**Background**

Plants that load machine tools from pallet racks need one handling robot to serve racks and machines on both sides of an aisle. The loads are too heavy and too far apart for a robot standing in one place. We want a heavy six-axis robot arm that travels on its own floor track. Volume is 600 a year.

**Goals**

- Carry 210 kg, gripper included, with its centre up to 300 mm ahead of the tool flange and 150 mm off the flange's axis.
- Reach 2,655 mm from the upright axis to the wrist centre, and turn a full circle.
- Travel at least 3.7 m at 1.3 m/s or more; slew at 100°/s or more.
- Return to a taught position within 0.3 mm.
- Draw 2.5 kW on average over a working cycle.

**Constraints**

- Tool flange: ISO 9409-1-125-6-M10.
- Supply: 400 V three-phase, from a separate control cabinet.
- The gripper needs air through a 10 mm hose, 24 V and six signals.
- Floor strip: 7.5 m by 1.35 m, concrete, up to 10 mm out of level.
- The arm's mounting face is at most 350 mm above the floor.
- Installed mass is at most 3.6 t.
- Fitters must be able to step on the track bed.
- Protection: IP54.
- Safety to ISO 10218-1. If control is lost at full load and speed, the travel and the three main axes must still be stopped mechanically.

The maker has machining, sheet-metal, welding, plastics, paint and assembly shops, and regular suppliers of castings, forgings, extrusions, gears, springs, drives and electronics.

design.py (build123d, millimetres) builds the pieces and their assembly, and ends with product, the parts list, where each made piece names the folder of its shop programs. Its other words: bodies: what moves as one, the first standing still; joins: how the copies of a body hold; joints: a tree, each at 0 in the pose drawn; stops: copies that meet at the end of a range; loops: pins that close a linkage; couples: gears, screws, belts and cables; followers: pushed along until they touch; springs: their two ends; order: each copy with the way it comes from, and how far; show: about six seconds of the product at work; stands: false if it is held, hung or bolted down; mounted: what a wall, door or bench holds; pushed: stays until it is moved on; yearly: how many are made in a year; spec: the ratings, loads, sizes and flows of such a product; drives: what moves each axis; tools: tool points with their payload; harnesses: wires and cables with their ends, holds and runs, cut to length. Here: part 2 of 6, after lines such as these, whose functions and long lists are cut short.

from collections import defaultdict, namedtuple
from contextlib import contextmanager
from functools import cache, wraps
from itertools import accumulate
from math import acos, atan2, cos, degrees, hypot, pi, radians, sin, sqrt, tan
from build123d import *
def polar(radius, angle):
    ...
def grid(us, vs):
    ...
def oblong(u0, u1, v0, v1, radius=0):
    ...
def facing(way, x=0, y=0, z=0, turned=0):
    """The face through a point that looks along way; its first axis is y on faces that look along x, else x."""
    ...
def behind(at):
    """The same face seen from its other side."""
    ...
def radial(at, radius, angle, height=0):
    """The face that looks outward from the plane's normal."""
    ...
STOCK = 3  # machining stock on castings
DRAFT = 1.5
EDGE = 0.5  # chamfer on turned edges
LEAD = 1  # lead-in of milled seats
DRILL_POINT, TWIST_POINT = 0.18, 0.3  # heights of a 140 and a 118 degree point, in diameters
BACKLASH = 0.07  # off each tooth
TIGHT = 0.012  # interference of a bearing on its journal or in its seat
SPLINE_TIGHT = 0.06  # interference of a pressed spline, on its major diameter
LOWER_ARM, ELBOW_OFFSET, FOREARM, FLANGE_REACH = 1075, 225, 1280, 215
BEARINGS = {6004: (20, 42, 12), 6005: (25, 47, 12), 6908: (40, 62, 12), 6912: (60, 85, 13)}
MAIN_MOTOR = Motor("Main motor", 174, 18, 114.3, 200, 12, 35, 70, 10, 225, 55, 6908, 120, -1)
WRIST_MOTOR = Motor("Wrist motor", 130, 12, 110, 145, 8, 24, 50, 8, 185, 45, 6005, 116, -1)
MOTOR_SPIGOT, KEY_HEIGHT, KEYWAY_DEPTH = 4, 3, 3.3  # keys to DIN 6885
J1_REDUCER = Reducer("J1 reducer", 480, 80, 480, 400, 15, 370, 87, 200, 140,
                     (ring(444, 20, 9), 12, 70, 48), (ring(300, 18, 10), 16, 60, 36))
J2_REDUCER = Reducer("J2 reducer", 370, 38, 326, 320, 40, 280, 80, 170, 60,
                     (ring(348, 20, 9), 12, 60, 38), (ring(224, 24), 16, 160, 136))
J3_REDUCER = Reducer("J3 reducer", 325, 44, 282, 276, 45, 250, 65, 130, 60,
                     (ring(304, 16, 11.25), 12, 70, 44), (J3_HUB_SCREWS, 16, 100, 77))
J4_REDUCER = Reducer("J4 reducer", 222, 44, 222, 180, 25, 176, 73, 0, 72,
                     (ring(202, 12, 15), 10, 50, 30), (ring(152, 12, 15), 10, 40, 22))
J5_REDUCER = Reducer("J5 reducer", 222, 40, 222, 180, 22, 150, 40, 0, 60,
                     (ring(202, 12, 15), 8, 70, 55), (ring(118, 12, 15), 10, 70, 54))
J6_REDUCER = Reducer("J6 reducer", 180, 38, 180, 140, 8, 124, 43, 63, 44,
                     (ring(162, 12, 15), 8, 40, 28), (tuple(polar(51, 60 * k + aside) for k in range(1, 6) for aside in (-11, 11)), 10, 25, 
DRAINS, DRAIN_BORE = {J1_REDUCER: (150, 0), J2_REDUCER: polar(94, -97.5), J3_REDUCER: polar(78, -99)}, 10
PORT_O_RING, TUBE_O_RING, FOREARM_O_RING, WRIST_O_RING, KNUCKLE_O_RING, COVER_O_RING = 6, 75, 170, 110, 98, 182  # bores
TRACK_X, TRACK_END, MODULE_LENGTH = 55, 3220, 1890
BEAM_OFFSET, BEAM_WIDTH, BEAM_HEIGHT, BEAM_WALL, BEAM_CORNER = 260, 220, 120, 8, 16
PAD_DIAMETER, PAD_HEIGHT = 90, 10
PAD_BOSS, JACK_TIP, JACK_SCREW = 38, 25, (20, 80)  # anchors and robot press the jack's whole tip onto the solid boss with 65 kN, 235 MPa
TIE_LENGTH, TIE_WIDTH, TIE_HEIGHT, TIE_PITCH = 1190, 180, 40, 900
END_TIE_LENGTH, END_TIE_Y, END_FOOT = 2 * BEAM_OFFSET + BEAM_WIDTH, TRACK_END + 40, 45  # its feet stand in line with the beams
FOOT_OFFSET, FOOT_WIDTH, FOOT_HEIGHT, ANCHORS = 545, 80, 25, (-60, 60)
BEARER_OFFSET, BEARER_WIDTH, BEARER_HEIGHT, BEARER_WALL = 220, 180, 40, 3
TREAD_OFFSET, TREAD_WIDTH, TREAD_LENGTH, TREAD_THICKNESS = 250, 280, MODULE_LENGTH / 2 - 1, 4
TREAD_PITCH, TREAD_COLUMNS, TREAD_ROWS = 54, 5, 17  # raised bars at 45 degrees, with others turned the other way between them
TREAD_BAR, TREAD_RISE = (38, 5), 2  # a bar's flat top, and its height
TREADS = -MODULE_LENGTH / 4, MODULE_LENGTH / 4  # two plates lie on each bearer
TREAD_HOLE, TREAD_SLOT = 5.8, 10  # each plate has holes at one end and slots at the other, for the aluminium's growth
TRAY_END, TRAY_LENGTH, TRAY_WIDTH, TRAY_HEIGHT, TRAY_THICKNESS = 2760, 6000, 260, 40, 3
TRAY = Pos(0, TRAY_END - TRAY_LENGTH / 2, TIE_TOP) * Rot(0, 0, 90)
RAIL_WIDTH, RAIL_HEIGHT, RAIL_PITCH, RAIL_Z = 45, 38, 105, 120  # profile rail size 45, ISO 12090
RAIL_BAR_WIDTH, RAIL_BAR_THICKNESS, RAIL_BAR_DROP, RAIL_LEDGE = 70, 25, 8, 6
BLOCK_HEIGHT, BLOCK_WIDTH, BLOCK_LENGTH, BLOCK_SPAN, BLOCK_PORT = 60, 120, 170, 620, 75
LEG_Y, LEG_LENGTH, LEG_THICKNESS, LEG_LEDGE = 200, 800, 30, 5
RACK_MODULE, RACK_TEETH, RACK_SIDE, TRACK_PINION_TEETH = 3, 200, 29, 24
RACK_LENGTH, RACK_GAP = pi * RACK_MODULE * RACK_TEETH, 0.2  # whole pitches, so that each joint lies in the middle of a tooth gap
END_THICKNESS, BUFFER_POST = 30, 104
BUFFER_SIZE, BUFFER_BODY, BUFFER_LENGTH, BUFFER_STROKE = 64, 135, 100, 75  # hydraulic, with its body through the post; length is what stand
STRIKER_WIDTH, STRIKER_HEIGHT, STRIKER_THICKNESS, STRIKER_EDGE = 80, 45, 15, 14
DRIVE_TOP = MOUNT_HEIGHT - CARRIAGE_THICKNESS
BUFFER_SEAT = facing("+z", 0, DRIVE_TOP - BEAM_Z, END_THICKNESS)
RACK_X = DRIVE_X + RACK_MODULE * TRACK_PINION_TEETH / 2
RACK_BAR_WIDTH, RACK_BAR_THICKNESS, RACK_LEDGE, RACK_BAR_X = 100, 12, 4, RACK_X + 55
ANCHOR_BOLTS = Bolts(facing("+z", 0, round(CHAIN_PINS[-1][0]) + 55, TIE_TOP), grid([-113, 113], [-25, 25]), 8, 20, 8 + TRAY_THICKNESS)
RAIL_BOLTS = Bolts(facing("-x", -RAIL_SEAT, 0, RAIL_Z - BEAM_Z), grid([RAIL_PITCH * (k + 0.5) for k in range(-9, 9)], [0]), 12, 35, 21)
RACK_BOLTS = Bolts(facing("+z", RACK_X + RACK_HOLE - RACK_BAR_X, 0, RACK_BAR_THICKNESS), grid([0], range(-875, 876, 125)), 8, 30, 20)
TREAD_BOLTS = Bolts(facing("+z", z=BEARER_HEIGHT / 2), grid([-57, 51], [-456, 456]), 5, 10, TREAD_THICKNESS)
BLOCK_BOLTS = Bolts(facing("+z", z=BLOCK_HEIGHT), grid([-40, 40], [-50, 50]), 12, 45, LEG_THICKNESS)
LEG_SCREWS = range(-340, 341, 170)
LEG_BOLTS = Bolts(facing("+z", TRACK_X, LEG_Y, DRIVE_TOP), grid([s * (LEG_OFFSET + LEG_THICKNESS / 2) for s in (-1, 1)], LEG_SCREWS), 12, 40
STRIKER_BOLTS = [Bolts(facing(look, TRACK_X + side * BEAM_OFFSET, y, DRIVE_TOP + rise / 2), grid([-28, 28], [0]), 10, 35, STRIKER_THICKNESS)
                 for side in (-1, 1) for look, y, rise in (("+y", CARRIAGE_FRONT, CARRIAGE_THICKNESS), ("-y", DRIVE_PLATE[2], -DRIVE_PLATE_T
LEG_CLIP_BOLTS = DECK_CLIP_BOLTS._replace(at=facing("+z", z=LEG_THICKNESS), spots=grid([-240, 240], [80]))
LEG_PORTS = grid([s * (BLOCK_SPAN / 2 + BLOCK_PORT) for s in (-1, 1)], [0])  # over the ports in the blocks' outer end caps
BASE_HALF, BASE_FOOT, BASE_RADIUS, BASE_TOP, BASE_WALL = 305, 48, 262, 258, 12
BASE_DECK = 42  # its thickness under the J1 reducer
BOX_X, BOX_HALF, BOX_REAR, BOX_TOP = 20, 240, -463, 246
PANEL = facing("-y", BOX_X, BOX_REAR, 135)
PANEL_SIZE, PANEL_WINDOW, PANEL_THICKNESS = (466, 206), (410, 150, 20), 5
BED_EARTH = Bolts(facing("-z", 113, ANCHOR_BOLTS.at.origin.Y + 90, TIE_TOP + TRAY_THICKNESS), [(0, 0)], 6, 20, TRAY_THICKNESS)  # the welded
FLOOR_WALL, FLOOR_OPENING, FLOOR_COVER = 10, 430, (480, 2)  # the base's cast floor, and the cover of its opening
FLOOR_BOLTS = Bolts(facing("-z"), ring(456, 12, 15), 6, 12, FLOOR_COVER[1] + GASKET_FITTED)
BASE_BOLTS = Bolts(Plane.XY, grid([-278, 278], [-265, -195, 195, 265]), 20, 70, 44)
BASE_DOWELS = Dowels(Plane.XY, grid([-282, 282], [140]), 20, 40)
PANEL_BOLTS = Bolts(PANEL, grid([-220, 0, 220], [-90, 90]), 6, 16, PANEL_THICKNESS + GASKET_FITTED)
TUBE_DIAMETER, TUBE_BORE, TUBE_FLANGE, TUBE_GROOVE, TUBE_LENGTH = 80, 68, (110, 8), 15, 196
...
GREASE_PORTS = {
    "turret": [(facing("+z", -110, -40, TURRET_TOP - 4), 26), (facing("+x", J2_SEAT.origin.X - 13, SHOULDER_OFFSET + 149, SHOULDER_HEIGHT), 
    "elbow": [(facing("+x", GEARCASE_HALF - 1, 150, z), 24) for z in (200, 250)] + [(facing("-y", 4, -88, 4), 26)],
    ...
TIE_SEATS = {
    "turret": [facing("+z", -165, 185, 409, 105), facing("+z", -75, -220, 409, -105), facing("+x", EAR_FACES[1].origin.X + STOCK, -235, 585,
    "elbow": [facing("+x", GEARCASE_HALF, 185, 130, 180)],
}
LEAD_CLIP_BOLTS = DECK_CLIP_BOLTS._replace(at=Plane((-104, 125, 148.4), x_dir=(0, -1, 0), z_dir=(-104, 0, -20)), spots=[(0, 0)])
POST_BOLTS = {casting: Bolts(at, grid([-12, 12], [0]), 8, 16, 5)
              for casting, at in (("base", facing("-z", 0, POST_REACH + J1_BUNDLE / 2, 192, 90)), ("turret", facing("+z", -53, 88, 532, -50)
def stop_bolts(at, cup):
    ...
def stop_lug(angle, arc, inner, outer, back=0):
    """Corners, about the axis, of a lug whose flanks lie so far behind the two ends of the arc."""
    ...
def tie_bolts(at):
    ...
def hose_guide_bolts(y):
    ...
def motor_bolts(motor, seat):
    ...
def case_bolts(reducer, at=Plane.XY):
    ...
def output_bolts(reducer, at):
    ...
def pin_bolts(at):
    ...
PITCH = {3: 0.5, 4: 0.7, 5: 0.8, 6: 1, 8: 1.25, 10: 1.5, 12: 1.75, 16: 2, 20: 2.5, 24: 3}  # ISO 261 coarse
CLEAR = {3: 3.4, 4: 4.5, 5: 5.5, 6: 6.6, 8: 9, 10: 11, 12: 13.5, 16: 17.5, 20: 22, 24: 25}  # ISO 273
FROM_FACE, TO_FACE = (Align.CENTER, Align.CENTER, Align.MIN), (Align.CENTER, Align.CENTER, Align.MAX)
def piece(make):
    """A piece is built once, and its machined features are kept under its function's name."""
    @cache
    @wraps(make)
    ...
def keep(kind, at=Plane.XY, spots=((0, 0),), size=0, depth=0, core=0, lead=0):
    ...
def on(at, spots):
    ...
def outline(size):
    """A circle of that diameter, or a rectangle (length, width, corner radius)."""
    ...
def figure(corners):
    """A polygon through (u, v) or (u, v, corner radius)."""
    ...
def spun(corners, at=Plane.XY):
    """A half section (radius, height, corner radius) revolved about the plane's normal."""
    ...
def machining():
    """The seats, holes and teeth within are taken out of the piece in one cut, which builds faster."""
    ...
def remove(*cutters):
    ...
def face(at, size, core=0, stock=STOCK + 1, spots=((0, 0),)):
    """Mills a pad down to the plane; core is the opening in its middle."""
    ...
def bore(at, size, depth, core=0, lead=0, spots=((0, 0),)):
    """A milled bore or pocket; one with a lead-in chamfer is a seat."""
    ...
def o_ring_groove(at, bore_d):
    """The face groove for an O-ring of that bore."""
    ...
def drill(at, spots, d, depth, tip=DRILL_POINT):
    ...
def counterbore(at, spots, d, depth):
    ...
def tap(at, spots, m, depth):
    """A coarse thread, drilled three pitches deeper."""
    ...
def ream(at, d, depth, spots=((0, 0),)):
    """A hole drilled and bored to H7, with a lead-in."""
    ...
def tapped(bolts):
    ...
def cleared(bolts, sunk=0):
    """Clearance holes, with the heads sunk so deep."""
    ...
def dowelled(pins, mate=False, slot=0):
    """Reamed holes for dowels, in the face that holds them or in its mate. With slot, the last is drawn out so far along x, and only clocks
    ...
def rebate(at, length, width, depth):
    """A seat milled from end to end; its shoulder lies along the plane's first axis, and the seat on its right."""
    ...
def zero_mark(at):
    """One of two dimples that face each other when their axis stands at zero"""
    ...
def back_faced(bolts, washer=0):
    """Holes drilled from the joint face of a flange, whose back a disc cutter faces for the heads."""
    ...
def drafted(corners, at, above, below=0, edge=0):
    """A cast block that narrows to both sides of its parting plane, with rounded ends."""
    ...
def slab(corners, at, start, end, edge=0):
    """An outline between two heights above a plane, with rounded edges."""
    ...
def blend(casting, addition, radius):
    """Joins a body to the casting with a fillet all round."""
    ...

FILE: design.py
def stepped(steps, side, chamfers={}):
    """Corners (radius, z) of steps (diameter, up to z); side 1 is a shaft, -1 a bore. Leading edges are chamfered."""
    corners, start = [], 0
    for k, (d, end) in enumerate(steps):
        first, last = (all(side * d > side * other for other, _ in rest) for rest in (steps[:k], steps[k + 1:]))
        edge = chamfers.get(d, EDGE)
        corners += [(d / 2 - side * edge, start), (d / 2, start + edge)] if first else [(d / 2, start)]
        corners += [(d / 2, end - edge), (d / 2 - side * edge, end)] if last else [(d / 2, end)]
        start = end
    return corners


def turn(outside, inside=(), coves={}):
    """A turned blank along z from 0, in steps (diameter, up to z); coves gives the corner radius of a neck by its diameter."""
    keep("turn", size=tuple(outside), core=tuple(inside))
    for d, radius in coves.items():
        keep("cove", size=d, depth=radius)
    front = [(r, z, coves[2 * r]) if 2 * r in coves else (r, z) for r, z in stepped(outside, 1)]
    back = stepped(inside, -1)[::-1] if inside else [(0, outside[-1][1]), (0, 0)]
    revolve(Plane.XZ * figure(front + back), Axis.Z)


def flank(module, count, backlash, steps):
    """(radius, half angle) up one involute flank of 20 degrees, from root to tip."""
    pitch = module * count / 2
    base, root, tip = pitch * cos(radians(20)), pitch - 1.25 * module, pitch + module
    involute = lambda r: tan(acos(min(1, base / r))) - acos(min(1, base / r))
    low = max(base, root)
    radii = [root] * (root < base - 0.05) + [low + (tip - low) * k / steps for k in range(steps + 1)]
    return [(r, degrees((pi * module / 2 - backlash) / (2 * pitch) + involute(pitch) - involute(r))) for r in radii]


def hob(module, count, start, end, backlash=BACKLASH, steps=4):
    """Cuts teeth between two heights."""
    keep("hob", Plane.XY.offset(start), size=(module, count, backlash), depth=end - start)
    side = [(r, a - 180 / count) for r, a in flank(module, count, backlash, steps)]
    side += [tuple(2 * b - a for a, b in zip(*side[-2:]))]
    del side[-2]
    gap = slab([*[polar(r, a) for r, a in side], *[polar(r, -a) for r, a in side[::-1]]], Plane.XY, start - EDGE, end + EDGE)
    remove(*[Rot(0, 0, 360 * (k + 0.5) / count) * gap for k in range(count)])


def spline(count, start, end):
    """An involute spline of module 1 on a shaft."""
    hob(1, count, start, end, 0.05, 2)


def spline_bore(count, start, end):
    """The hub's side of that spline, tight on the major diameter."""
    (root, start_angle), *middle, (tip, end_angle) = flank(1, count, -0.03, 2)
    up = [(root + 0.1, start_angle), *middle, (tip - SPLINE_TIGHT / 2, end_angle)]
    corners = [polar(r, a + 360 * k / count) for k in range(count) for r, a in [(r, -a) for r, a in up] + up[::-1]]
    keep("broach", Plane.XY.offset(start), corners, depth=end - start)
    remove(extrude(Plane.XY.offset(start) * figure(corners), end - start, mode=Mode.PRIVATE))


def keyway(width, reach, start, end):
    keep("keyway", Plane.XY.offset(start), size=(width, reach), depth=end - start)
    with Locations((reach / 2, 0, start)):
        Box(reach, width, end - start, align=FROM_FACE, mode=Mode.SUBTRACT)


def plate(corners, thickness, holes=(), windows=()):
    """A flat blank on z = 0, from its corners or its diameter, with holes (diameter, spots) and windows (corners)."""
    with BuildSketch() as blank:
        add(figure(corners) if isinstance(corners, list) else outline(corners))
        for d, spots in holes:
            with Locations(*spots):
                Circle(d / 2, mode=Mode.SUBTRACT)
        for window in windows:
            add(figure(window), mode=Mode.SUBTRACT)
    keep("plate", size=blank.sketch, depth=thickness, core=(corners, holes, windows))
    extrude(blank.sketch, thickness)


def fold(path, thickness, width):
    """A strip along y, bent to the middle line (x, z) with an inner radius of one and a half thicknesses."""
    keep("fold", spots=path, size=width, depth=thickness)
    with BuildSketch(Plane.XZ) as section:
        with BuildLine() as middle:
            FilletPolyline(*path, radius=2 * thickness)
        trace(middle.line, thickness)
    extrude(section.sketch, width / 2, both=True)


def pierce(at, spots, size, thickness):
    """Holes or windows through the leg of a bent strip whose face is the plane."""
    keep("pierce", at, spots, size, thickness)
    extrude([(place * outline(size)).face() for place in on(at, spots)], thickness, dir=-at.z_dir, mode=Mode.SUBTRACT)


# ---------------------------------------------------------------- castings

def base_body(inset=0, below=0):
    """The base's drum and connector box; with an inset, the room within them."""
    with BuildPart() as body:
        top = BASE_TOP - (BASE_DECK if inset else 6)
        add(spun([(0, -STOCK - below), (BASE_RADIUS - inset, -STOCK - below), (BASE_RADIUS - inset - 8, top, 18), (0, top)]))
        box = oblong(BOX_X - BOX_HALF + inset, BOX_X + BOX_HALF - inset, BOX_REAR - 9 + 2 * inset, -60, 24)
        add(drafted(box, Plane.XY.offset(-STOCK - below), BOX_TOP + below - inset, edge=10))
    return body.part


@cache
def base_skin():
    with BuildPart() as base:
        add(base_body())
        parting, pivot = Plane.XY.offset(-STOCK), LEVER_SEAT.origin
        add(drafted(oblong(20 - BASE_HALF, BASE_HALF - 20, 0, BASE_HALF - 4, 28), parting, BASE_FOOT / 2 + STOCK, edge=6))
        for side in (-1, 1):
            add(drafted(oblong(side * 205, side * BASE_HALF, -BASE_HALF, BASE_HALF, 28), parting, BASE_FOOT + STOCK, edge=6))
        add(spun([(0, BASE_TOP - 10), (200, BASE_TOP - 10), (194, BASE_TOP + STOCK), (0, BASE_TOP + STOCK)]))
        add(drafted(oblong(200, pivot.X, -LEVER_LUG - 6, LEVER_LUG + 6, 14), parting, 190, edge=5))  # pad, boss and lugs for the J1 stop
        add(drafted(oblong(200, pivot.X + 7, -30, 30, 8), parting, pivot.Z + 33))
        add(drafted(oblong(200, pivot.X - 2, -22, 22, 8), parting, J1_DRAIN.at.origin.Z + 21, edge=4))
        for side in (-1, 1):
            low, high = (tuple(Vector(side * LEVER_WIDTH / 2, reach).rotate(Axis.Z, -side * LEVER_SWING))[:2] for reach in (LEVER_REST / 2, LEVER_REST))
            lug = [(side * 46, -pivot.Z), (side * 50, 30), low, (*high, 10), (side * (LEVER_LUG - 5), high[1] - 14, 10), (side * LEVER_LUG, -pivot.Z)]
            add(slab(lug, LEVER_SEAT, -20, 60) & drafted(oblong(200, BASE_HALF - 1, -200, 200), parting, BASE_TOP))
        split(bisect_by=PANEL.offset(STOCK), keep=Keep.BOTTOM)
    return base.part


@cache
def base_room():
    with BuildPart() as room:
        add(base_body(BASE_WALL, -STOCK - FLOOR_WALL))
        under = BASE_TOP - BASE_DECK  # the deck goes on over the connector box, and tapers into its roof
        add(spun([(0, under), (BASE_RADIUS - 50, under), (BASE_RADIUS + 30, under + 20), (0, under + 20)]), mode=Mode.SUBTRACT)
        extrude(Plane.XY.offset(-STOCK - 10) * outline(FLOOR_OPENING), 40)
        Cylinder(TUBE_BORE / 2 + 4, BASE_TOP + 10, align=FROM_FACE)
        add(spun([(0, BASE_TOP - 44), (76, BASE_TOP - 44), (54, BASE_TOP - 22), (46, BASE_TOP - 19), (0, BASE_TOP - 19)]))  # room for the liner's bell mouth
        extrude(PANEL.offset(20) * outline(PANEL_WINDOW), -70)
        add(slab(oblong(-26, 26, -20, 20, 12), POST_BOLTS["base"].at, -40, 0), mode=Mode.SUBTRACT)
        add(slab(oblong(-36, 36, -36, 36, 24), LEVER_SEAT, -80, 0), mode=Mode.SUBTRACT)
    return room.part


def tie_seats(casting):
    for at in TIE_SEATS[casting]:
        tapped(tie_bolts(at))


@piece
def make_base():
    with BuildPart() as base:
        add(base_skin())
        add(base_room(), mode=Mode.SUBTRACT)
        face(facing("-z", 0, (BOX_REAR + BASE_HALF) / 2), (2 * BASE_HALF + 10, BASE_HALF - BOX_REAR + 30, 0))
        top = facing("+z", z=BASE_TOP)
        face(top, 410, TUBE_BORE + 8)
        bore(top, J1_REDUCER.pilot, 6, TUBE_BORE, LEAD)
        bore(top.offset(-6), TUBE_FLANGE[0], TUBE_FLANGE[1], TUBE_BORE, LEAD)
        with machining():
            cleared(output_bolts(J1_REDUCER, behind(top)), 8)
            drill(facing("-z"), BASE_BOLTS.spots, CLEAR[BASE_BOLTS.m], BASE_FOOT + 1)
            counterbore(facing("+z", z=BASE_FOOT), BASE_BOLTS.spots, 32, BASE_FOOT - BASE_BOLTS.grip)
        face(PANEL, (2 * BOX_HALF + 10, BOX_TOP + 40, 0))
        dowelled(BASE_DOWELS, mate=True, slot=2)
        face(LEVER_SEAT, LEVER_HEAD + 2, stock=8)
        with machining():
            ream(LEVER_SEAT, LEVER_BUSH, LEVER_SOCKET)
            counterbore(J1_DRAIN.at.offset(10), J1_DRAIN.spots, 22, 10)
            for bolts in (PANEL_BOLTS, FLOOR_BOLTS, POST_BOLTS["base"], LEVER_BOLTS, J1_DRAIN):
                tapped(bolts)
        drill(J1_DRAIN.at, J1_DRAIN.spots, DRAIN_BORE, J1_DRAIN.at.origin.X - DRAINS[J1_REDUCER][0] + 4)
        drill(top, [DRAINS[J1_REDUCER]], PORT_O_RING, BASE_TOP - J1_DRAIN.at.origin.Z)
        zero_mark(radial(Plane.XY, BASE_RADIUS - 7, 60, BASE_TOP - 30))
    return base.part


def shoulder_housing():
    """The turret's round wall that carries the J2 reducer and motor, and its strut."""
    depth = J2_SEAT.origin.X - J2_FACE.origin.X
    with BuildPart() as housing:
        add(spun([(0, -STOCK), (SHOULDER_RADIUS - 3, -STOCK, 5), (SHOULDER_RADIUS, depth + 14, 10), (SHOULDER_RADIUS - 24, depth + 14, 8),
                  (SHOULDER_RADIUS - 34, depth - 12, 10), (132, depth - 12, 8), (126, depth + STOCK), (0, depth + STOCK)], behind(J2_FACE)))
        add(slab(STRUT_OUTLINE, Plane.YZ, *STRUT_SIDES, 14) - spun(oblong(0, SHOULDER_RADIUS - 13, -20, depth + 30), behind(J2_FACE)))
        loft([Plane.XY.offset(z) * figure(oblong(*sides, 24)) for z, *sides in STRUT_FOOT])
        add(slab(oblong(255, 345, 850, 928, 14), Plane.YZ, 2, 52, 6))
        upper, lower = (Plane(at.origin, x_dir=at.x_dir, z_dir=(1, 0, 0)) for at in J2_STOPS)  # seats of the two stop cups
        add(slab([(-33, 0), (27, 0), (27, 20, 10), (-50, 96, 10), (-74, 40, 10)], upper, -26, 60))
        add(slab([(-50, 0), (27, 0), (27, 20, 10), (-62, 108, 30), (-135, 96), (-90, 56)], upper, 50, 126))
        add(slab([(-28, 0), (48, 0), (48, -95), (-28, -45, 14)], lower, -26, 60))
        add(slab(oblong(-26, 26, -20, 48, 12), POST_BOLTS["turret"].at, -110, 0))
    return housing.part


def balancer_ears():
    left, right = TRUNNION_X - EAR_GAP, TRUNNION_X + EAR_GAP
    rear, top = TRUNNION_Y - 66, TRUNNION_Z + 66
    with BuildPart() as ears:
        add(slab([(-165, 350, 14), (232, 350, 14), (222, 482, 14), (-40, 505, 70), (-95, top, 90), (rear - 28, top, 62), (-190, 490, 80)],
                 Plane.YZ, left - EAR_THICKNESS - STOCK, left - 2, 8))
        add(slab([(-268, 380), (-95, 380), (-150, top, 64), (rear - 4, top, 64)], Plane.YZ, right + 2, right + EAR_THICKNESS + STOCK, 8))
        add(slab([(left - 20, 390), (left + 110, 390), (left - 20, 570)], Plane.XZ, 105, 135, 8))
    return ears.part


@cache
def turret_skin():
    low, parting = J1_FACE.origin.Z - STOCK, Plane.XY.offset(TURRET_PARTING)
    with BuildPart() as turret:
        add(spun([(0, low), (TURRET_RADIUS - 3, low, 5), (TURRET_RADIUS, TURRET_PARTING), (TURRET_RADIUS - 1, 398, 8), (215, 402, 40),
                  (165, TURRET_TOP - 3, 30), (70, TURRET_TOP - 3), (66, TURRET_TOP + STOCK), (0, TURRET_TOP + STOCK)]))
        add(drafted([(-360, -160), (-150, -200), (104, 200), (104, 320, 30), (-120, 320, 60), (-360, 222)], parting, 20, 26, 8))
        add(drafted(oblong(120, 292, -185, -60, 18), parting, 31, 14, 6))  # pad across from the fork-lift bracket
        motor = J1_SEAT.origin
        add(drafted(oblong(motor.X - 97, motor.X + 97, -97, 97, 24), parting, motor.Z + STOCK - TURRET_PARTING))
        add(shoulder_housing())
        add(balancer_ears())
        for seat in (at for at in TIE_SEATS["turret"] if at.z_dir.Z > 0.5):
            add(spun([(0, -18), (22, -18), (20, 0), (0, 0)], seat))
        add(spun([(241, low - 1), (270, low - 1), (267, 381, 6), (244, 381, 6)]), mode=Mode.SUBTRACT)  # lightens the rim
        loft([Plane.XY.offset(z) * figure([(-inner, -a, 6), (-inner, a, 6), (-outer, b, 6), (-outer, -b, 6)]) for z, inner, a, outer, b in J1_DOG])
    return turret.part


@cache
def turret_rooms():
    low, seat = J1_FACE.origin.Z, J1_REDUCER.spigot / 2 - STOCK
    with BuildPart() as rooms:
        add(spun([(0, low - 10), (seat, low - 10), (seat - 1, low + 26, 5), (154, low + 28, 8), (150, 412, 8), (44, 412), (44, 450), (0, 450)]))
        add(spun([(0, -125), (42, -125, 8), (42, -98, 8), (80, -80, 10), (80, -40, 10), (64, -30), (52, -30), (52, 12), (0, 12)], J1_SEAT))
        seat, deep = J2_REDUCER.spigot / 2 - STOCK, J2_REDUCER.spigot_length + 10
        add(spun([(0, -10), (seat, -10), (seat - 1, deep, 5), (38, deep), (38, deep + 12), (52, deep + 12, 3), (52, 110), (0, 110)], behind(J2_FACE)))
        add(slab(STRUT_ROOM, Plane.YZ, STRUT_SIDES[0] + STRUT_WALL, STRUT_SIDES[1] - STRUT_WALL, 6))
        extrude(facing("+x", 0, *STRUT_CORE_AT) * outline(STRUT_CORE_HOLE), STRUT_SIDES[1] + 10)
        add(spun([(0, -14), (13, -14, 10), (15, 70), (0, 70)], facing("+x", 0, *SHOULDER_LUG_CORE)))
    return rooms.part


def motor_seat(motor, seat, size=0):
    if size:
        face(seat, size, 104)
    bore(seat, motor.spigot, MOTOR_SPIGOT + 2, 100, LEAD)
    if motor.o_ring:
        o_ring_groove(seat, motor.o_ring)
    tapped(motor_bolts(motor, seat))


def reducer_seat(reducer, at, size, depth=0):
    face(at, size, reducer.spigot - 3 * STOCK)
    bore(at, reducer.spigot, depth or reducer.spigot_length + 1, reducer.spigot - 3 * STOCK, LEAD)
    tapped(case_bolts(reducer, at))


def grease_passages(at, spots, depth):
    """Drilled ways with an M6 thread at their mouths."""
    tap(at, spots, 6, 9)
    drill(at, spots, 5, depth)


def grease_port(at, depth):
    """A spot face, and the passage to a grease chamber."""
    counterbore(at.offset(14), [(0, 0)], 16, 14)
    grease_passages(at, [(0, 0)], depth)


@piece
def make_turret():
    with BuildPart() as turret, machining():
        add(turret_skin())
        add(turret_rooms(), mode=Mode.SUBTRACT)
        reducer_seat(J1_REDUCER, J1_FACE, J1_REDUCER.outside + 6)
        reducer_seat(J2_REDUCER, J2_FACE, J2_REDUCER.outside + 6)
        motor_seat(MAIN_MOTOR, J1_SEAT, (200, 200, 10))
        motor_seat(MAIN_MOTOR, J2_SEAT, 264)
        top = facing("+z", z=TURRET_TOP)
        bore(top.offset(STOCK), 100, 10 + STOCK, 84, LEAD)  # shaft seal 80 x 100 x 10
        for ear in EAR_FACES:
            face(ear, PIN_HEAD + 6)
            ream(ear, PIN_DIAMETER, EAR_THICKNESS)
            tapped(pin_bolts(ear))
        face(TURRET_BRACKET_BOLTS.at, (90, 110, 10))
        tapped(TURRET_BRACKET_BOLTS)
        face(FORK_PAD, (290, 56, 10), stock=2 * STOCK + 1)
        tap(FORK_PAD, FORK_HOLES, 12, 20)
        tap(EAR_FACES[0].offset(STOCK), EAR_HOLES, 8, 14)
        for port in GREASE_PORTS["turret"]:
            grease_port(*port)
        tie_seats("turret")
        for bolts in (POST_BOLTS["turret"], *(stop_bolts(at, J2_CUP) for at in J2_STOPS)):
            tapped(bolts)
        zero_mark(radial(J1_FACE, TURRET_RADIUS - 2, -60, -10))
        zero_mark(radial(behind(J2_FACE), SHOULDER_RADIUS - 3, -25, 10))
    return turret.part


def arm_beam(inset=0):
    """The lower arm's bowed box section; with an inset, the room within it."""
    with BuildPart() as beam:
        sections = []
        for z, outer, inner, rear, front in ARM_SECTIONS:
            sides = [(x, abs(x - ARM_PARTING) * tan(radians(2 * DRAFT))) for x in (outer + inset, inner - inset)]
            (a, lean_a), (b, lean_b), r = *sides, ARM_CORNER - inset
            sections.append(Plane.XY.offset(z) * figure([
                (a, rear + inset + lean_a, r), (ARM_PARTING, rear + inset), (b, rear + inset + lean_b, r),
                (b, front - inset - lean_b, r), (ARM_PARTING, front - inset), (a, front - inset - lean_a, r)]))
        loft(sections)
    return beam.part


def arm_hub(at, radius, width):
    middle = at.origin.X - ARM_PARTING
    seat = [(0, -STOCK), (HUB_SEAT / 2 - 1, -STOCK), (HUB_SEAT / 2, 0)] if radius > HUB_SEAT / 2 else [(0, 0)]
    return spun([*seat, (radius - middle * 0.03, 0, 5), (radius, middle), (radius - 1.5, width, 14), (0, width)], at)


def cable_channel(wall=0):
    """The trough for the harness; with a wall, the metal round it."""
    u, v, mouth = CHANNEL_LENGTH / 2 + wall, CHANNEL_WIDTH / 2 + wall, STOCK + 2
    return drafted(oblong(-u, u, -v, v, v - 2), COVER_FACE.offset(mouth), 0, mouth + CHANNEL_DEPTH + wall, 7 + wall)


def arm_pad(at, length, width):
    return drafted(oblong(-length / 2, length / 2, -width / 2, width / 2, 14), at.offset(at.origin.X - ARM_PARTING), ARM_PARTING - at.origin.X + STOCK)


@cache
def arm_skin():
    with BuildPart() as arm:
        add(arm_beam())
        for x, y, z in ARM_BOSSES:
            blend(arm, spun([(0, -30), (19, -30), (16, 0, 3), (0, 0)], facing("-x", x, y, z)), 3)
        with BuildPart():
            add(arm_hub(SHOULDER_HUB, SHOULDER_HUB_RADIUS, SHOULDER_HUB_WIDTH))
            add(arm_hub(ELBOW_HUB, ELBOW_HUB_RADIUS, ELBOW_HUB_WIDTH))
            add(drafted(ELBOW_BLEND, facing("+x", ARM_PARTING), 36, 34, 10))
            add(arm_hub(facing("-x", SHOULDER_HUB.origin.X, *HEEL), HEEL_BOSS, SHOULDER_HUB_WIDTH + STOCK))
        with machining():
            for hub, reducer, radius in ((SHOULDER_HUB, J2_REDUCER, 130), (ELBOW_HUB, J3_REDUCER, 128)):
                floor = reducer.output_bolts[-1] + STOCK
                remove(spun([(0, floor), (radius, floor, 4), (radius + 16, floor + 60), (0, floor + 60)], hub))
        ear = facing("+x", SHOULDER_HUB.origin.X - 56, turned=J2_LUG_ANGLE)  # the lugs that strike the stop cups
        bevel = slab([(150, 0), (212, 0), (J2_STOP_RADIUS + 34, 39), (J2_STOP_RADIUS + 34, 60), (150, 60)], Plane(ear.location * Rot(90, 0, 0)), -70, 70)  # passes the track motor
        with BuildPart():
            add(drafted([(165, -58), (J2_STOP_RADIUS + 33, -46, 10), (J2_STOP_RADIUS + 33, 46, 10), (165, 58)], ear, 54) & bevel)
            add(drafted(stop_lug(0, J2_LUG_ARC, J2_STOP_RADIUS - 30, J2_STOP_RADIUS + 28), ear.offset(53), 61, edge=2))
            for back, outer, height in ((-1, 210, 64), (-0.5, 246, 46), (-14, 254, 25)):
                add(drafted(stop_lug(J3_LUG_ANGLE, J3_LUG_ARC, 168 + (outer > 210), outer, back), facing("+x", ELBOW_HUB.origin.X - 8, 0, LOWER_ARM), height))
            add(arm_pad(COVER_FACE, COVER_SIZE[0] + 4, COVER_SIZE[1] + 4))
            for clamp in CLAMP_FACES:
                add(arm_pad(clamp, CLAMP_SPAN + 2 * CLAMP_FOOT + 6, CLAMP_WIDTH + 6))
        add(cable_channel(), mode=Mode.SUBTRACT)
    return arm.part


@cache
def arm_room():
    with BuildPart() as room:
        add(arm_beam(ARM_WALL))
        for hub in (SHOULDER_HUB, ELBOW_HUB):
            with Locations(hub):
                Cylinder(ELBOW_HUB_RADIUS - 4, 500, mode=Mode.SUBTRACT)
        add(cable_channel(ARM_WALL), mode=Mode.SUBTRACT)
        add(slab(stop_lug(J3_LUG_ANGLE, J3_LUG_ARC, 150, 250, -30), facing("+x", ELBOW_HUB.origin.X, 0, LOWER_ARM), -18, 20), mode=Mode.SUBTRACT)  # backs the J3 lug
        with Locations(on(facing("+x", ARM_PARTING), ARM_CORE_HOLES)):
            Cylinder(ARM_CORE_HOLE / 2, 260)
    return room.part


@cache
def arm_pockets():
    """What lightens the hubs from their inner faces"""
    with BuildPart() as pockets:
        beside_lugs = (23 - HEEL_ANGLE, -20 - J2_LUG_ANGLE), (-9 - J2_LUG_ANGLE, 9 - J2_LUG_ANGLE), (20 - J2_LUG_ANGLE, 337 - HEEL_ANGLE)
        for (reducer, hub), arcs in zip(HUBS.items(), (beside_lugs, [(0, 360)])):
            deep, pilot = reducer.output_bolts[-1] - 16, reducer.pilot / 2 - STOCK
            add(spun([(0, -10), (pilot, -10), (pilot - 5, deep, 10), (0, deep)], hub))
            groove = figure([(131, -10), (161, -10), (157, deep, 8), (135, deep, 8)])
            for start, end in arcs:
                revolve(hub.location * Rot(0, 0, start) * (Plane.XZ * groove), Axis(hub.origin, hub.z_dir), end - start)
        extrude(HEEL_FACE.offset(10) * outline(PIN_DIAMETER - 8), -SHOULDER_HUB_WIDTH - 20)
    return pockets.part


@cache
def heel_slot():
    """Room for the balancer's eye and rod over the whole swing of J2"""
    corners = [polar(r, HEEL_ANGLE + a) for r, a in ((124, -12), (124, 12), (330, 72), (330, 0), (260, -50))]
    return slab(corners, Plane.YZ, TRUNNION_X - HEEL_SLOT / 2, TRUNNION_X + HEEL_SLOT / 2)


@piece
def make_lower_arm():
    with BuildPart() as arm, machining():
        add(arm_skin())
        for hollow in (arm_room(), arm_pockets(), heel_slot()):
            add(hollow, mode=Mode.SUBTRACT)
        for reducer, hub in HUBS.items():
            plug = HUB_PLUGS[reducer]
            face(behind(hub), HUB_SEAT + 4, reducer.pilot - 3 * STOCK)
            bore(behind(hub), reducer.pilot, 8, reducer.pilot - 3 * STOCK, LEAD)
            face(hub.offset(reducer.output_bolts[-1]), 252)
            cleared(output_bolts(reducer, hub))
            tapped(plug)
            drill(plug.at, plug.spots, DRAIN_BORE, reducer.output_bolts[-1] - 36, TWIST_POINT)
            drill(behind(hub), [(u, -v) for u, v in plug.spots], PORT_O_RING, 38)
        bore(HUB_PLUGS[J3_REDUCER].at, ELBOW_DISH, 2)
        counterbore(ARM_EARTH.at.offset(2), ARM_EARTH.spots, 16, 2)
        tapped(ARM_EARTH)
        tapped(CHANNEL_CLIP_BOLTS)
        zero_mark(radial(behind(SHOULDER_HUB), SHOULDER_HUB_RADIUS - 3, -25, -10))
        zero_mark(radial(behind(ELBOW_HUB), ELBOW_HUB_RADIUS - 1, -25, -10))
        face(HEEL_FACE, 2 * HEEL_BOSS)
        ream(HEEL_FACE, PIN_DIAMETER, SHOULDER_HUB_WIDTH + 1)
        tapped(pin_bolts(HEEL_FACE))
        face(COVER_FACE, COVER_SIZE[0] + 60, CHANNEL_WIDTH)
        tapped(COVER_BOLTS)
        for clamp in CLAMP_BOLTS:
            face(clamp.at, CLAMP_SPAN + 2 * CLAMP_FOOT + 20, stock=10)
            tapped(clamp)
        for x, y, z in ARM_BOSSES:
            tap(facing("-x", x, y, z), [(0, 0)], 10, 12)
    return arm.part


@cache
def drum_skin():
    with BuildPart() as drum:
        add(spun([(0, DRUM_REAR - STOCK), (92, DRUM_REAR - STOCK), (96, DRUM_REAR + 4), (DRUM_RADIUS, DRUM_REAR + 10, 48),
                  (DRUM_RADIUS, DRUM_FRONT - 60, 30), (DRUM_RADIUS + 6, DRUM_FRONT - 42, 20), (DRUM_RADIUS + 6, DRUM_FRONT + STOCK), (0, DRUM_FRONT + STOCK)]))
        for way in ("-x", "+x"):
            blend(drum, spun([(0, 120), (66, 120), (44, EAR_GAP + 2), (0, EAR_GAP + 2)], facing(way)), 10)
        for side in (-1, 1):
            blend(drum, drafted(oblong(side * DRUM_FOOT[0], side * DRUM_FOOT[1], *DRUM_FOOT[2:], 9), Plane.XZ.offset(-105), 0, DRUM_RADIUS - 104, 3), 8)
    return drum.part


@cache
def drum_room():
    inside, mouth = DRUM_RADIUS - DRUM_WALL, DRUM_MOUTH / 2 - STOCK
    return spun([(0, DRUM_REAR - 10), (54, DRUM_REAR - 10), (54, DRUM_REAR + 9), (40, DRUM_REAR + 9), (40, DRUM_REAR + 18), (96, DRUM_REAR + 15), (inside, DRUM_REAR + 20, 37),
                 (inside, DRUM_FRONT - 55, 20), (mouth, DRUM_FRONT - 30, 20), (mouth, DRUM_FRONT + 10), (0, DRUM_FRONT + 10)])


@piece
def make_balancer_case():
    with BuildPart() as case, machining():
        add(drum_skin())
        add(drum_room(), mode=Mode.SUBTRACT)
        face(HEAD_BOLTS.at, 2 * DRUM_RADIUS + 20, DRUM_MOUTH - 3 * STOCK)
        bore(HEAD_BOLTS.at, DRUM_MOUTH, 42, DRUM_MOUTH - 3 * STOCK, LEAD)
        tapped(HEAD_BOLTS)
        face(LID_BOLTS.at, 200, 96)
        tapped(LID_BOLTS)
        for way in ("-x", "+x"):
            boss = facing(way).offset(EAR_GAP - 1)
            face(boss, 100)
            ream(boss, BUSH_DIAMETER, BUSH_LENGTH)
    return case.part

def gearcase_outline(inset=0):
    """Seen from behind: three motors in an L above the J3 drum."""
    half, top, r = GEARCASE_HALF - inset, GEARCASE_TOP - 3 - inset, 30 - inset / 2
    return [(-half, top - 2, r), (ELBOW_PARTING, top), (half, top - 6, r), (half, 92 + inset, r / 3),
            (ELBOW_PARTING + inset, 86 + inset), (-112 + inset, 190 + inset, 20), (-half, 218 + inset, r / 2)]


@cache
def elbow_skin():
    depth, parting, seat = J3_SEAT.origin.X - J3_FACE.origin.X, ELBOW_PARTING - J3_FACE.origin.X, J3_REDUCER.outside / 2
    with BuildPart() as housing:
        add(spun([(0, -STOCK), (seat, -STOCK), (seat + 1, 0), (ELBOW_RADIUS - 1, 0, 3), (ELBOW_RADIUS, parting), (ELBOW_RADIUS - 1, 36, 5), (156, 38, 5), (153, 78, 20),
                  (104, 112, 12), (0, 112)], behind(J3_FACE)))
        with Locations(on(behind(J3_FACE), J3_REDUCER.case_bolts[0])):  # a boss behind each reducer screw
            add(spun([(0, parting + 1), (17, parting + 1), (15, 72, 10), (0, 72)]))
        with BuildPart():
            add(drafted(oblong(-91, 91, -89, 89, 16), J3_SEAT.offset(-70), 70 + STOCK))
            for angle in (150, 195, 240, 285):  # ribs from the motor seat to the drum
                rib = Plane(behind(J3_FACE).location * Rot(0, 0, angle) * Rot(90, 0, 0))
                with BuildSketch(rib) as web:
                    add(figure([(70, 60), (150, 60), (146, 98, 16), (70, depth - 16)]))
                add(drafted(oblong(60, 160, -10, 10), Plane(behind(J3_FACE).location * Rot(0, 0, angle)).offset(55), 110) & extrude(web.sketch, 15, both=True, mode=Mode.PRIVATE))
        with BuildPart():
            add(slab(gearcase_outline(), Plane.XZ, -GEARCASE_FRONT - STOCK, STOCK - GEARCASE_REAR, 5))
            add(slab([(95, -120), (GEARCASE_FRONT + STOCK, 5, 20), (GEARCASE_FRONT + STOCK, 110), (100, 110)], behind(J3_FACE), 0, ELBOW_RIB))
            add(slab([(-80, -100, 0.1), (60, -96, 40), (138, 20, 60), (138, 100), (-80, 100)], Plane.XZ, -134, -104, 0))
            add(drafted(GEARCASE_BLEND, Plane.YZ.offset(ELBOW_PARTING), 42, 42) & slab(gearcase_outline(), Plane.XZ, -GEARCASE_FRONT, 10))
            add(slab(GEARCASE_WEB, J3_SEAT, -80, 0))
            add(slab(oblong(-74, 94, 118, 206, 14), Plane.XY, GEARCASE_TOP - 20, GEARCASE_TOP + STOCK))
        blend(housing, slab(stop_lug(J3_SEAT_ANGLE, J3_SEAT_ARC, 168, 222, J3_CUP.length), J3_STOP_AXIS, -J3_CUP.diameter / 2, 40), J3_SEAT_ROOT)  # the stop cups' seat
    return housing.part


@cache
def elbow_rooms():
    seat = J3_REDUCER.spigot / 2 - STOCK
    with BuildPart() as rooms:
        add(slab(gearcase_outline(18), Plane.XZ, 38 - GEARCASE_FRONT, -GEARCASE_REAR - 24))
        add(slab(oblong(-45, 45, -13, 13, 10), ELBOW_BRACKET_BOLTS.at, -21, 0), mode=Mode.SUBTRACT)  # keeps the bracket's threads blind
        add(slab(oblong(-13, 13, -13, 13, 8), TIE_SEATS["elbow"][0], -23, 0), mode=Mode.SUBTRACT)  # and the tie bracket's
        add(spun([(0, -10), (ELBOW_RADIUS - 4, -10), (ELBOW_RADIUS - 14, 80), (100, 116), (0, 116)], behind(J3_FACE)), mode=Mode.SUBTRACT)
        for at, d, deep in (*((seat_face, 102, 125) for seat_face in WRIST_SEATS.values()), (FOREARM_BOLTS.at, FOREARM_PILOT - 2 * STOCK, 48)):
            extrude(at.offset(10) * outline(d), -deep - 10)
        add(spun([(0, -10), (seat, -10), (seat - 1, 62, 10), (84, 92, 10), (38, 92), (38, 106), (68, 106, 8), (68, 132, 8), (52, 132), (52, 175), (0, 175)], behind(J3_FACE)))
    return rooms.part


@piece
def make_elbow_housing():
    with BuildPart() as housing, machining():
        add(elbow_skin())
        add(elbow_rooms(), mode=Mode.SUBTRACT)
        reducer_seat(J3_REDUCER, J3_FACE, J3_REDUCER.outside + 5)
        motor_seat(MAIN_MOTOR, J3_SEAT, (182, 178, 10))
        face(facing("-y", 0, GEARCASE_REAR, 300), (2 * GEARCASE_HALF + 10, 160, 10))
        face(facing("-y", 69, GEARCASE_REAR, 159), (166, 140, 32), 70.5)
        for seat in WRIST_SEATS.values():
            motor_seat(WRIST_MOTOR, seat)
        face(facing("+y", 0, GEARCASE_FRONT, 185), (2 * GEARCASE_HALF + 10, 380, 0))
        bore(FOREARM_BOLTS.at, FOREARM_PILOT, RING_SEATS[0] + 1, FOREARM_PILOT - 3 * STOCK, LEAD)
        o_ring_groove(FOREARM_BOLTS.at, FOREARM_O_RING)
        face(RETRACTOR_BRACKET_BOLTS.at, (RETRACTOR_BRACKET_WIDTH + 20, 120, 0))
        face(facing("-x", ELBOW_BRACKET_BOLTS.at.origin.X, 180, 260), (116, 64, 10))
        for bolts in (FOREARM_BOLTS, ELBOW_BRACKET_BOLTS, RETRACTOR_BRACKET_BOLTS, LEAD_CLIP_BOLTS, *(stop_bolts(at, J3_CUP) for at in J3_STOPS)):
            tapped(bolts)
        tap(ELBOW_PAD, ELBOW_PAD_HOLES, 6, 8)
        dowelled(FOREARM_DOWEL)
        zero_mark(radial(behind(J3_FACE), ELBOW_RADIUS - 1, -25, 6))
        for port in GREASE_PORTS["elbow"]:
            grease_port(*port)
        tie_seats("elbow")
    return housing.part


FOREARM_LENGTH = FOREARM_END.origin.Y - GEARCASE_FRONT


@cache
def forearm_skin():
    end = FOREARM_LENGTH
    with BuildPart() as forearm:
        add(spun([(0, -STOCK), (FOREARM_FLANGE, -STOCK), (FOREARM_FLANGE, 25, 4), (FOREARM_RADIUS + 4, 28, 6), (FOREARM_RADIUS, 120, 200),
                  (FOREARM_RADIUS - 6, end - 135, 60), (116, end - 60, 40), (116, end + STOCK), (0, end + STOCK)], FOREARM_BOLTS.at))
        for y in HOSE_PADS:
            blend(forearm, drafted(oblong(-45, 45, y - 18, y + 18, 12), Plane.XY.offset(HOSE_PAD_TOP - 45), 45 + STOCK), 4)
    return forearm.part


@cache
def forearm_room():
    end, seat, inside = FOREARM_LENGTH, J4_REDUCER.spigot / 2 - STOCK, FOREARM_RADIUS - FOREARM_WALL
    return spun([(0, -10), (60, -10), (60, 32), (inside, 60), (inside - 6, end - 175, 10),
                 (52, end - 160, 4), (52, end - 150, 4), (inside - 6, end - 135, 6), (inside - 6, end - 120, 20),
                 (seat, end - 65, 30), (seat, end + 10), (0, end + 10)], FOREARM_BOLTS.at)


@piece
def make_forearm():
    with BuildPart() as forearm, machining():
        add(forearm_skin())
        add(forearm_room(), mode=Mode.SUBTRACT)
        face(behind(FOREARM_BOLTS.at), 2 * FOREARM_FLANGE + 6, 118)
        bore(behind(FOREARM_BOLTS.at), FOREARM_PILOT, RING_SEATS[1], 118, LEAD)
        back_faced(FOREARM_BOLTS._replace(grip=FOREARM_BOLTS.grip - FOREARM_WASHER[2]), FOREARM_WASHER[1])
        tapped(RING_BOLTS)
        dowelled(FOREARM_DOWEL, mate=True)
        reducer_seat(J4_REDUCER, FOREARM_END, 240, SEAL_PLATE_SEAT)
        for port in GREASE_PORTS["forearm"]:
            grease_port(*port)
        zero_mark(radial(FOREARM_END, 116, -90, -8))
        for y in HOSE_PADS:
            pad = facing("+z", 0, y, HOSE_PAD_TOP)
            face(pad, (98, 44, 10))
            tapped(hose_guide_bolts(y))
    return forearm.part


@cache
def wrist_skin():
    length, grip = -WRIST_FACE.origin.Y, J4_REDUCER.output_bolts[-1]
    with BuildPart() as wrist:
        add(spun([(0, KNUCKLE_LEFT - STOCK), (46, KNUCKLE_LEFT - STOCK, 4), (55, YOKE_PIN_END - 0.5, 30), (57, 14, 10), (72, 26, 6), (72, KNUCKLE_RIGHT + STOCK),
                  (0, KNUCKLE_RIGHT + STOCK)], facing("+x")))
        add(spun([(0, -STOCK), (90, -STOCK), (90, grip + 1, 4), (57, grip + 4, 6), (NECK_RADIUS - 1, 100, 120), (NECK_RADIUS - 1, length),
                  (0, length)], behind(WRIST_FACE)))
    return wrist.part


@cache
def wrist_room():
    with BuildPart() as room:
        add(spun([(0, KNUCKLE_LEFT - 10), (32, KNUCKLE_LEFT - 10), (32, YOKE_PIN_END + 3), (NECK_BORE + 1, YOKE_PIN_END + 3, 2), (NECK_BORE + 1, KNUCKLE_RIGHT + 10),
                  (0, KNUCKLE_RIGHT + 10)], facing("+x")))
        extrude(WRIST_FACE.offset(10) * outline(2 * NECK_BORE - 2), WRIST_FACE.origin.Y)
    return room.part


@piece
def make_wrist_housing():
    with BuildPart() as wrist, machining():
        add(wrist_skin())
        add(wrist_room(), mode=Mode.SUBTRACT)
        face(WRIST_FACE, 186, 80)
        bore(WRIST_FACE, CARTRIDGE_PILOT, CARTRIDGE_SEAT, 80, LEAD)
        o_ring_groove(WRIST_FACE, WRIST_O_RING)
        back_faced(output_bolts(J4_REDUCER, behind(WRIST_FACE)))
        right, left = facing("+x", KNUCKLE_RIGHT), facing("-x", KNUCKLE_LEFT)
        face(right, 156, 84)
        bore(right, KNUCKLE_PILOT, 6, 84, LEAD)
        o_ring_groove(right, KNUCKLE_O_RING)
        tapped(output_bolts(J5_REDUCER, right))
        face(left, 104, 60)
        bore(left, YOKE_BEARING[1] - TIGHT, YOKE_PIN_END + BEARING_FLOAT - KNUCKLE_LEFT, 60, LEAD)
        grease_port(*GREASE_PORTS["knuckle"][0])
        zero_mark(facing("+z", 0, WRIST_FACE.origin.Y + 8, 90))
        zero_mark(facing("+z", KNUCKLE_RIGHT - 7, 0, 72))
    return wrist.part


def oval(radius):
    """Round both shafts of the side gear train."""
    return oblong(-radius, LAY_Y + radius, -radius, radius, radius - 0.5)


@cache
def yoke_skin():
    right, rim = J5_FACE.origin.X, J5_REDUCER.outside / 2
    with BuildPart() as yoke:
        add(spun([(0, -34), (50, -34, 10), (91, -18, 4), (91, STOCK), (0, STOCK)], J6_FACE))
        add(slab(oval(SIDE_RADIUS), Plane.YZ, SIDE_RIM - STOCK, -96))
        fillet(yoke.faces().filter_by(Plane.YZ).sort_by_distance((-96, 0, 0))[0].edges(), 10)
        add(slab(oval(38), Plane.YZ, -100, KNUCKLE_LEFT - 3, 4))
        add(spun([(0, -80), (37, -80), (37, 62), (0, 62)], facing("+x", 0, LAY_Y)))
        with BuildSketch(Plane.YZ.offset(KNUCKLE_RIGHT + 5)):
            Circle(rim)
            Polygon(polar(rim, -65), (J6_FACE.origin.Y - 4, -46), (J6_FACE.origin.Y - 4, 46), polar(rim, 65), align=None)
        extrude(amount=right + STOCK - KNUCKLE_RIGHT - 5)
    return yoke.part


@cache
def yoke_rooms():
    with BuildPart() as rooms:
        add(slab([(LAY_Y - 29, -29, 28), (170, -29), (170, 29), (LAY_Y - 29, 29, 28)], Plane.YZ, -SMALL_BEVEL_BACK - 4, 31))
        extrude(J5_FACE.offset(10) * outline(J5_REDUCER.spigot - 2 * STOCK), -38)
        add(slab(oval(59), Plane.YZ, SIDE_RIM - 10, SIDE_FLOOR - STOCK))
        add(slab(oblong(32, LAY_Y - 32, -24, 24, 12), Plane.YZ, SIDE_RIM, KNUCKLE_LEFT - 17))
        with Locations(on(SIDE_BOLTS.at, grid([-LAY_Y / 2, LAY_Y / 2], [0]))):
            Cylinder(14, -SIDE_RIM - 45, align=TO_FACE)
    return rooms.part


@piece
def make_wrist_yoke():
    with BuildPart() as yoke, machining():
        add(yoke_skin())
        add(yoke_rooms(), mode=Mode.SUBTRACT)
        reducer_seat(J5_REDUCER, J5_FACE, J5_REDUCER.outside + 6)
        drill(J5_FACE, J5_REDUCER.case_bolts[0], 8 - PITCH[8], 24)
        face(J6_FACE, J6_REDUCER.outside + 6, 50)
        bore(J6_FACE, J6_REDUCER.spigot, J6_REDUCER.spigot_length + 1, 50, LEAD)
        tapped(case_bolts(J6_REDUCER, J6_FACE))
        face(SIDE_BOLTS.at, (LAY_Y + 2 * SIDE_RADIUS + 6, 2 * SIDE_RADIUS + 6, 0))
        bore(SIDE_BOLTS.at, (LAY_Y + 124, 124, 62), SIDE_FLOOR - SIDE_RIM)
        floor, lay = facing("-x", SIDE_FLOOR), [(LAY_Y, 0)]
        ream(floor, YOKE_PIN, KNUCKLE_LEFT - SIDE_FLOOR)
        ream(floor, BEARINGS[6004][1] - TIGHT, SIDE_SEAT - SIDE_FLOOR, lay)
        counterbore(facing("-x", SIDE_SEAT), lay, 34, 14)
        grease_port(*GREASE_PORTS["yoke"][0])
        zero_mark(facing("+z", KNUCKLE_RIGHT + 12, 0, J5_REDUCER.outside / 2))
        zero_mark(radial(J6_FACE, 91, -90, -7))
        for bolts in (SIDE_BOLTS, *RETAINER_BOLTS.values()):
            tapped(bolts)
    return yoke.part


# ---------------------------------------------------------------- track

def tube_section(width, height, wall, corner, length):
    """A hollow section along y, about its middle."""
    with BuildSketch(Plane.XZ) as section:
        RectangleRounded(width, height, corner)
        RectangleRounded(width - 2 * wall, height - 2 * wall, corner - wall, mode=Mode.SUBTRACT)
    extrude(section.sketch, length / 2, both=True)


@piece
def make_track_beam():
    with BuildPart() as beam:
        tube_section(BEAM_WIDTH, BEAM_HEIGHT, BEAM_WALL, BEAM_CORNER, MODULE_LENGTH)
    return beam.part


@piece
def make_rail_bar():
    """Welded to the beam's side; the rail stands on its ledge. The rail's seat lies on z = 0, and y points down."""
    with BuildPart() as bar:
        with Locations((0, RAIL_BAR_DROP, RAIL_LEDGE)):
            Box(MODULE_LENGTH, RAIL_BAR_WIDTH, RAIL_BAR_THICKNESS, align=TO_FACE)
        rebate(facing("+z", 0, RAIL_WIDTH / 2, RAIL_LEDGE), MODULE_LENGTH, RAIL_WIDTH + 10, RAIL_LEDGE)
        tapped(RAIL_BOLTS._replace(at=Plane.XY))
    return bar.part


@piece
def make_rack_bar():
    with BuildPart() as bar:
        top, back = RACK_BAR_THICKNESS + RACK_LEDGE, RACK_X + RACK_SIDE - RACK_MODULE - RACK_BAR_X
        Box(RACK_BAR_WIDTH, int(RACK_LENGTH) - 4, top, align=FROM_FACE)
        rebate(facing("+z", back, 0, top, -90), MODULE_LENGTH, RACK_SIDE, RACK_LEDGE)
        tapped(RACK_BOLTS)
    return bar.part


def tie_bar(length, jacks, anchors):
    with BuildPart() as tie:
        Box(length, TIE_WIDTH, TIE_HEIGHT, align=FROM_FACE)
        drill(facing("+z", z=TIE_HEIGHT), jacks, PAD_BOSS + 2, TIE_HEIGHT + 1)
        drill(facing("+z", z=TIE_HEIGHT), anchors, CLEAR[16], TIE_HEIGHT + 1)
    return tie.part


@piece
def make_cross_tie():
    return tie_bar(TIE_LENGTH, grid([-FOOT_OFFSET, FOOT_OFFSET], [0]), grid([-FOOT_OFFSET, FOOT_OFFSET], ANCHORS))


@piece
def make_end_tie():
    feet = -BEAM_OFFSET, BEAM_OFFSET
    return tie_bar(END_TIE_LENGTH, grid(feet, [END_FOOT]), grid([foot + aside for foot in feet for aside in ANCHORS], [END_FOOT]))


@piece
def make_foot_block():
    with BuildPart() as foot:
        Box(FOOT_WIDTH, TIE_WIDTH - 20, FOOT_HEIGHT, align=FROM_FACE)
        tap(facing("+z", z=FOOT_HEIGHT), [(0, 0)], 20, FOOT_HEIGHT + 5)
        drill(facing("+z", z=FOOT_HEIGHT), grid([0], ANCHORS), CLEAR[16], FOOT_HEIGHT + 1)
    return foot.part


@piece
def make_levelling_pad():
    with BuildPart() as pad:
        turn([(PAD_DIAMETER, PAD_HEIGHT - 1), (PAD_BOSS, JACK_TIP + 3)])
        counterbore(facing("+z", z=JACK_TIP + 3), [(0, 0)], JACK_SCREW[0] + 0.5, 3)
    return pad.part


@piece
def make_tread_bearer():
    with BuildPart() as bearer:
        tube_section(BEARER_WIDTH, BEARER_HEIGHT, BEARER_WALL, 2 * BEARER_WALL, MODULE_LENGTH)
        tapped(TREAD_BOLTS._replace(spots=[(u, y + v) for y in TREADS for u, v in TREAD_BOLTS.spots]))
    return bearer.part


TREAD_HOLES, TREAD_SLOTS = ([(u + TREAD_OFFSET - BEARER_OFFSET, v) for u, v in TREAD_BOLTS.spots if v * end > 0] for end in (-1, 1))


def tread_bars(turned):
    """Columns and rows of the bars that lie at 45 degrees, or of those between them at -45."""
    return [[TREAD_PITCH * (k - (count - 1) / 2) for k in range(count)] for count in (TREAD_COLUMNS - (turned < 0), TREAD_ROWS - (turned < 0))]


@piece
def make_tread_plate():
    # The bars are embossed from below, where a rolling mill leaves them solid
    with BuildPart() as bar:
        extrude(outline((*(side + 2 * TREAD_RISE for side in TREAD_BAR), 0)), TREAD_RISE, taper=45)
    with BuildPart() as tread:
        with BuildSketch():
            Rectangle(TREAD_WIDTH, TREAD_LENGTH)
            with Locations(*TREAD_HOLES):
                Circle(TREAD_HOLE / 2, mode=Mode.SUBTRACT)
            with Locations(*TREAD_SLOTS):
                SlotOverall(TREAD_SLOT, TREAD_HOLE, rotation=90, mode=Mode.SUBTRACT)
        extrude(amount=TREAD_THICKNESS)
        for height, mode in ((TREAD_THICKNESS, Mode.ADD), (0, Mode.SUBTRACT)):
            with Locations([Pos(*spot, height) * Rot(0, 0, turned) for turned in (45, -45) for spot in grid(*tread_bars(turned))]):
                add(bar.part, clean=False, mode=mode)
    return tread.part


@piece
def make_chain_tray():
    with BuildPart() as tray:
        Box(TRAY_LENGTH, TRAY_WIDTH, TRAY_HEIGHT, align=FROM_FACE)
        with Locations((0, 0, TRAY_THICKNESS)):
            Box(TRAY_LENGTH, TRAY_WIDTH - 2 * TRAY_THICKNESS, TRAY_HEIGHT, align=FROM_FACE, mode=Mode.SUBTRACT)
        for bolts in (ANCHOR_BOLTS, BED_EARTH._replace(at=behind(BED_EARTH.at.offset(TRAY_THICKNESS)))):
            cleared(bolts._replace(at=Plane(TRAY.inverse() * bolts.at.location), grip=TRAY_THICKNESS))
    return tray.part


@piece
def make_end_plate():
    """Closes a beam up to the tread; its post holds a buffer above the tread, where the carriage's strikers meet it."""
    u, v, post = BEAM_WIDTH / 2, BEAM_HEIGHT / 2, BUFFER_POST / 2
    side = [(u, -v, 10), (u, v + BEARER_HEIGHT, 10), (post, v + BEARER_HEIGHT, 20), (post, BUFFER_SEAT.origin.Y + post, 20)]
    with BuildPart() as end:
        plate(side + [(-a, b, r) for a, b, r in side[::-1]], END_THICKNESS, [(BUFFER_SIZE + 1, [(0, BUFFER_SEAT.origin.Y)])])
    return end.part


@piece
def make_striker():
    with BuildPart() as striker:
        with Locations((0, STRIKER_HEIGHT / 2 - STRIKER_EDGE)):
            Box(STRIKER_WIDTH, STRIKER_HEIGHT, STRIKER_THICKNESS, align=FROM_FACE)
        cleared(STRIKER_BOLTS[0]._replace(at=Plane.XY))
    return striker.part


LEG_BOTTOM, LEG_TOP = -BLOCK_WIDTH / 2 - 4, DRIVE_TOP - RAIL_Z


@piece
def make_carriage_leg():
    """Its ledge rests on the runner blocks' datum sides."""
    with BuildPart() as leg:
        with Locations((0, (LEG_BOTTOM + LEG_TOP) / 2, -LEG_LEDGE)):
            Box(LEG_LENGTH, LEG_TOP - LEG_BOTTOM, LEG_THICKNESS + LEG_LEDGE, align=FROM_FACE)
        rebate(facing("-z", 0, BLOCK_WIDTH / 2, -LEG_LEDGE, 180), LEG_LENGTH, BLOCK_WIDTH + 10, LEG_LEDGE)
        spots = [(u + s * BLOCK_SPAN / 2, v) for s in (-1, 1) for u, v in BLOCK_BOLTS.spots]
        cleared(BLOCK_BOLTS._replace(at=Plane.XY, spots=spots))
        top = facing("+y", 0, LEG_TOP, LEG_THICKNESS / 2)
        tapped(LEG_BOLTS._replace(at=top, spots=grid(LEG_SCREWS, [0])))
        tapped(LEG_CLIP_BOLTS)
        drill(LEG_CLIP_BOLTS.at, LEG_CLIP_BOLTS.spots, 5, LEG_THICKNESS + LEG_LEDGE + 1)
        grease_passages(LEG_CLIP_BOLTS.at, LEG_PORTS, LEG_THICKNESS + 1)
    return leg.part
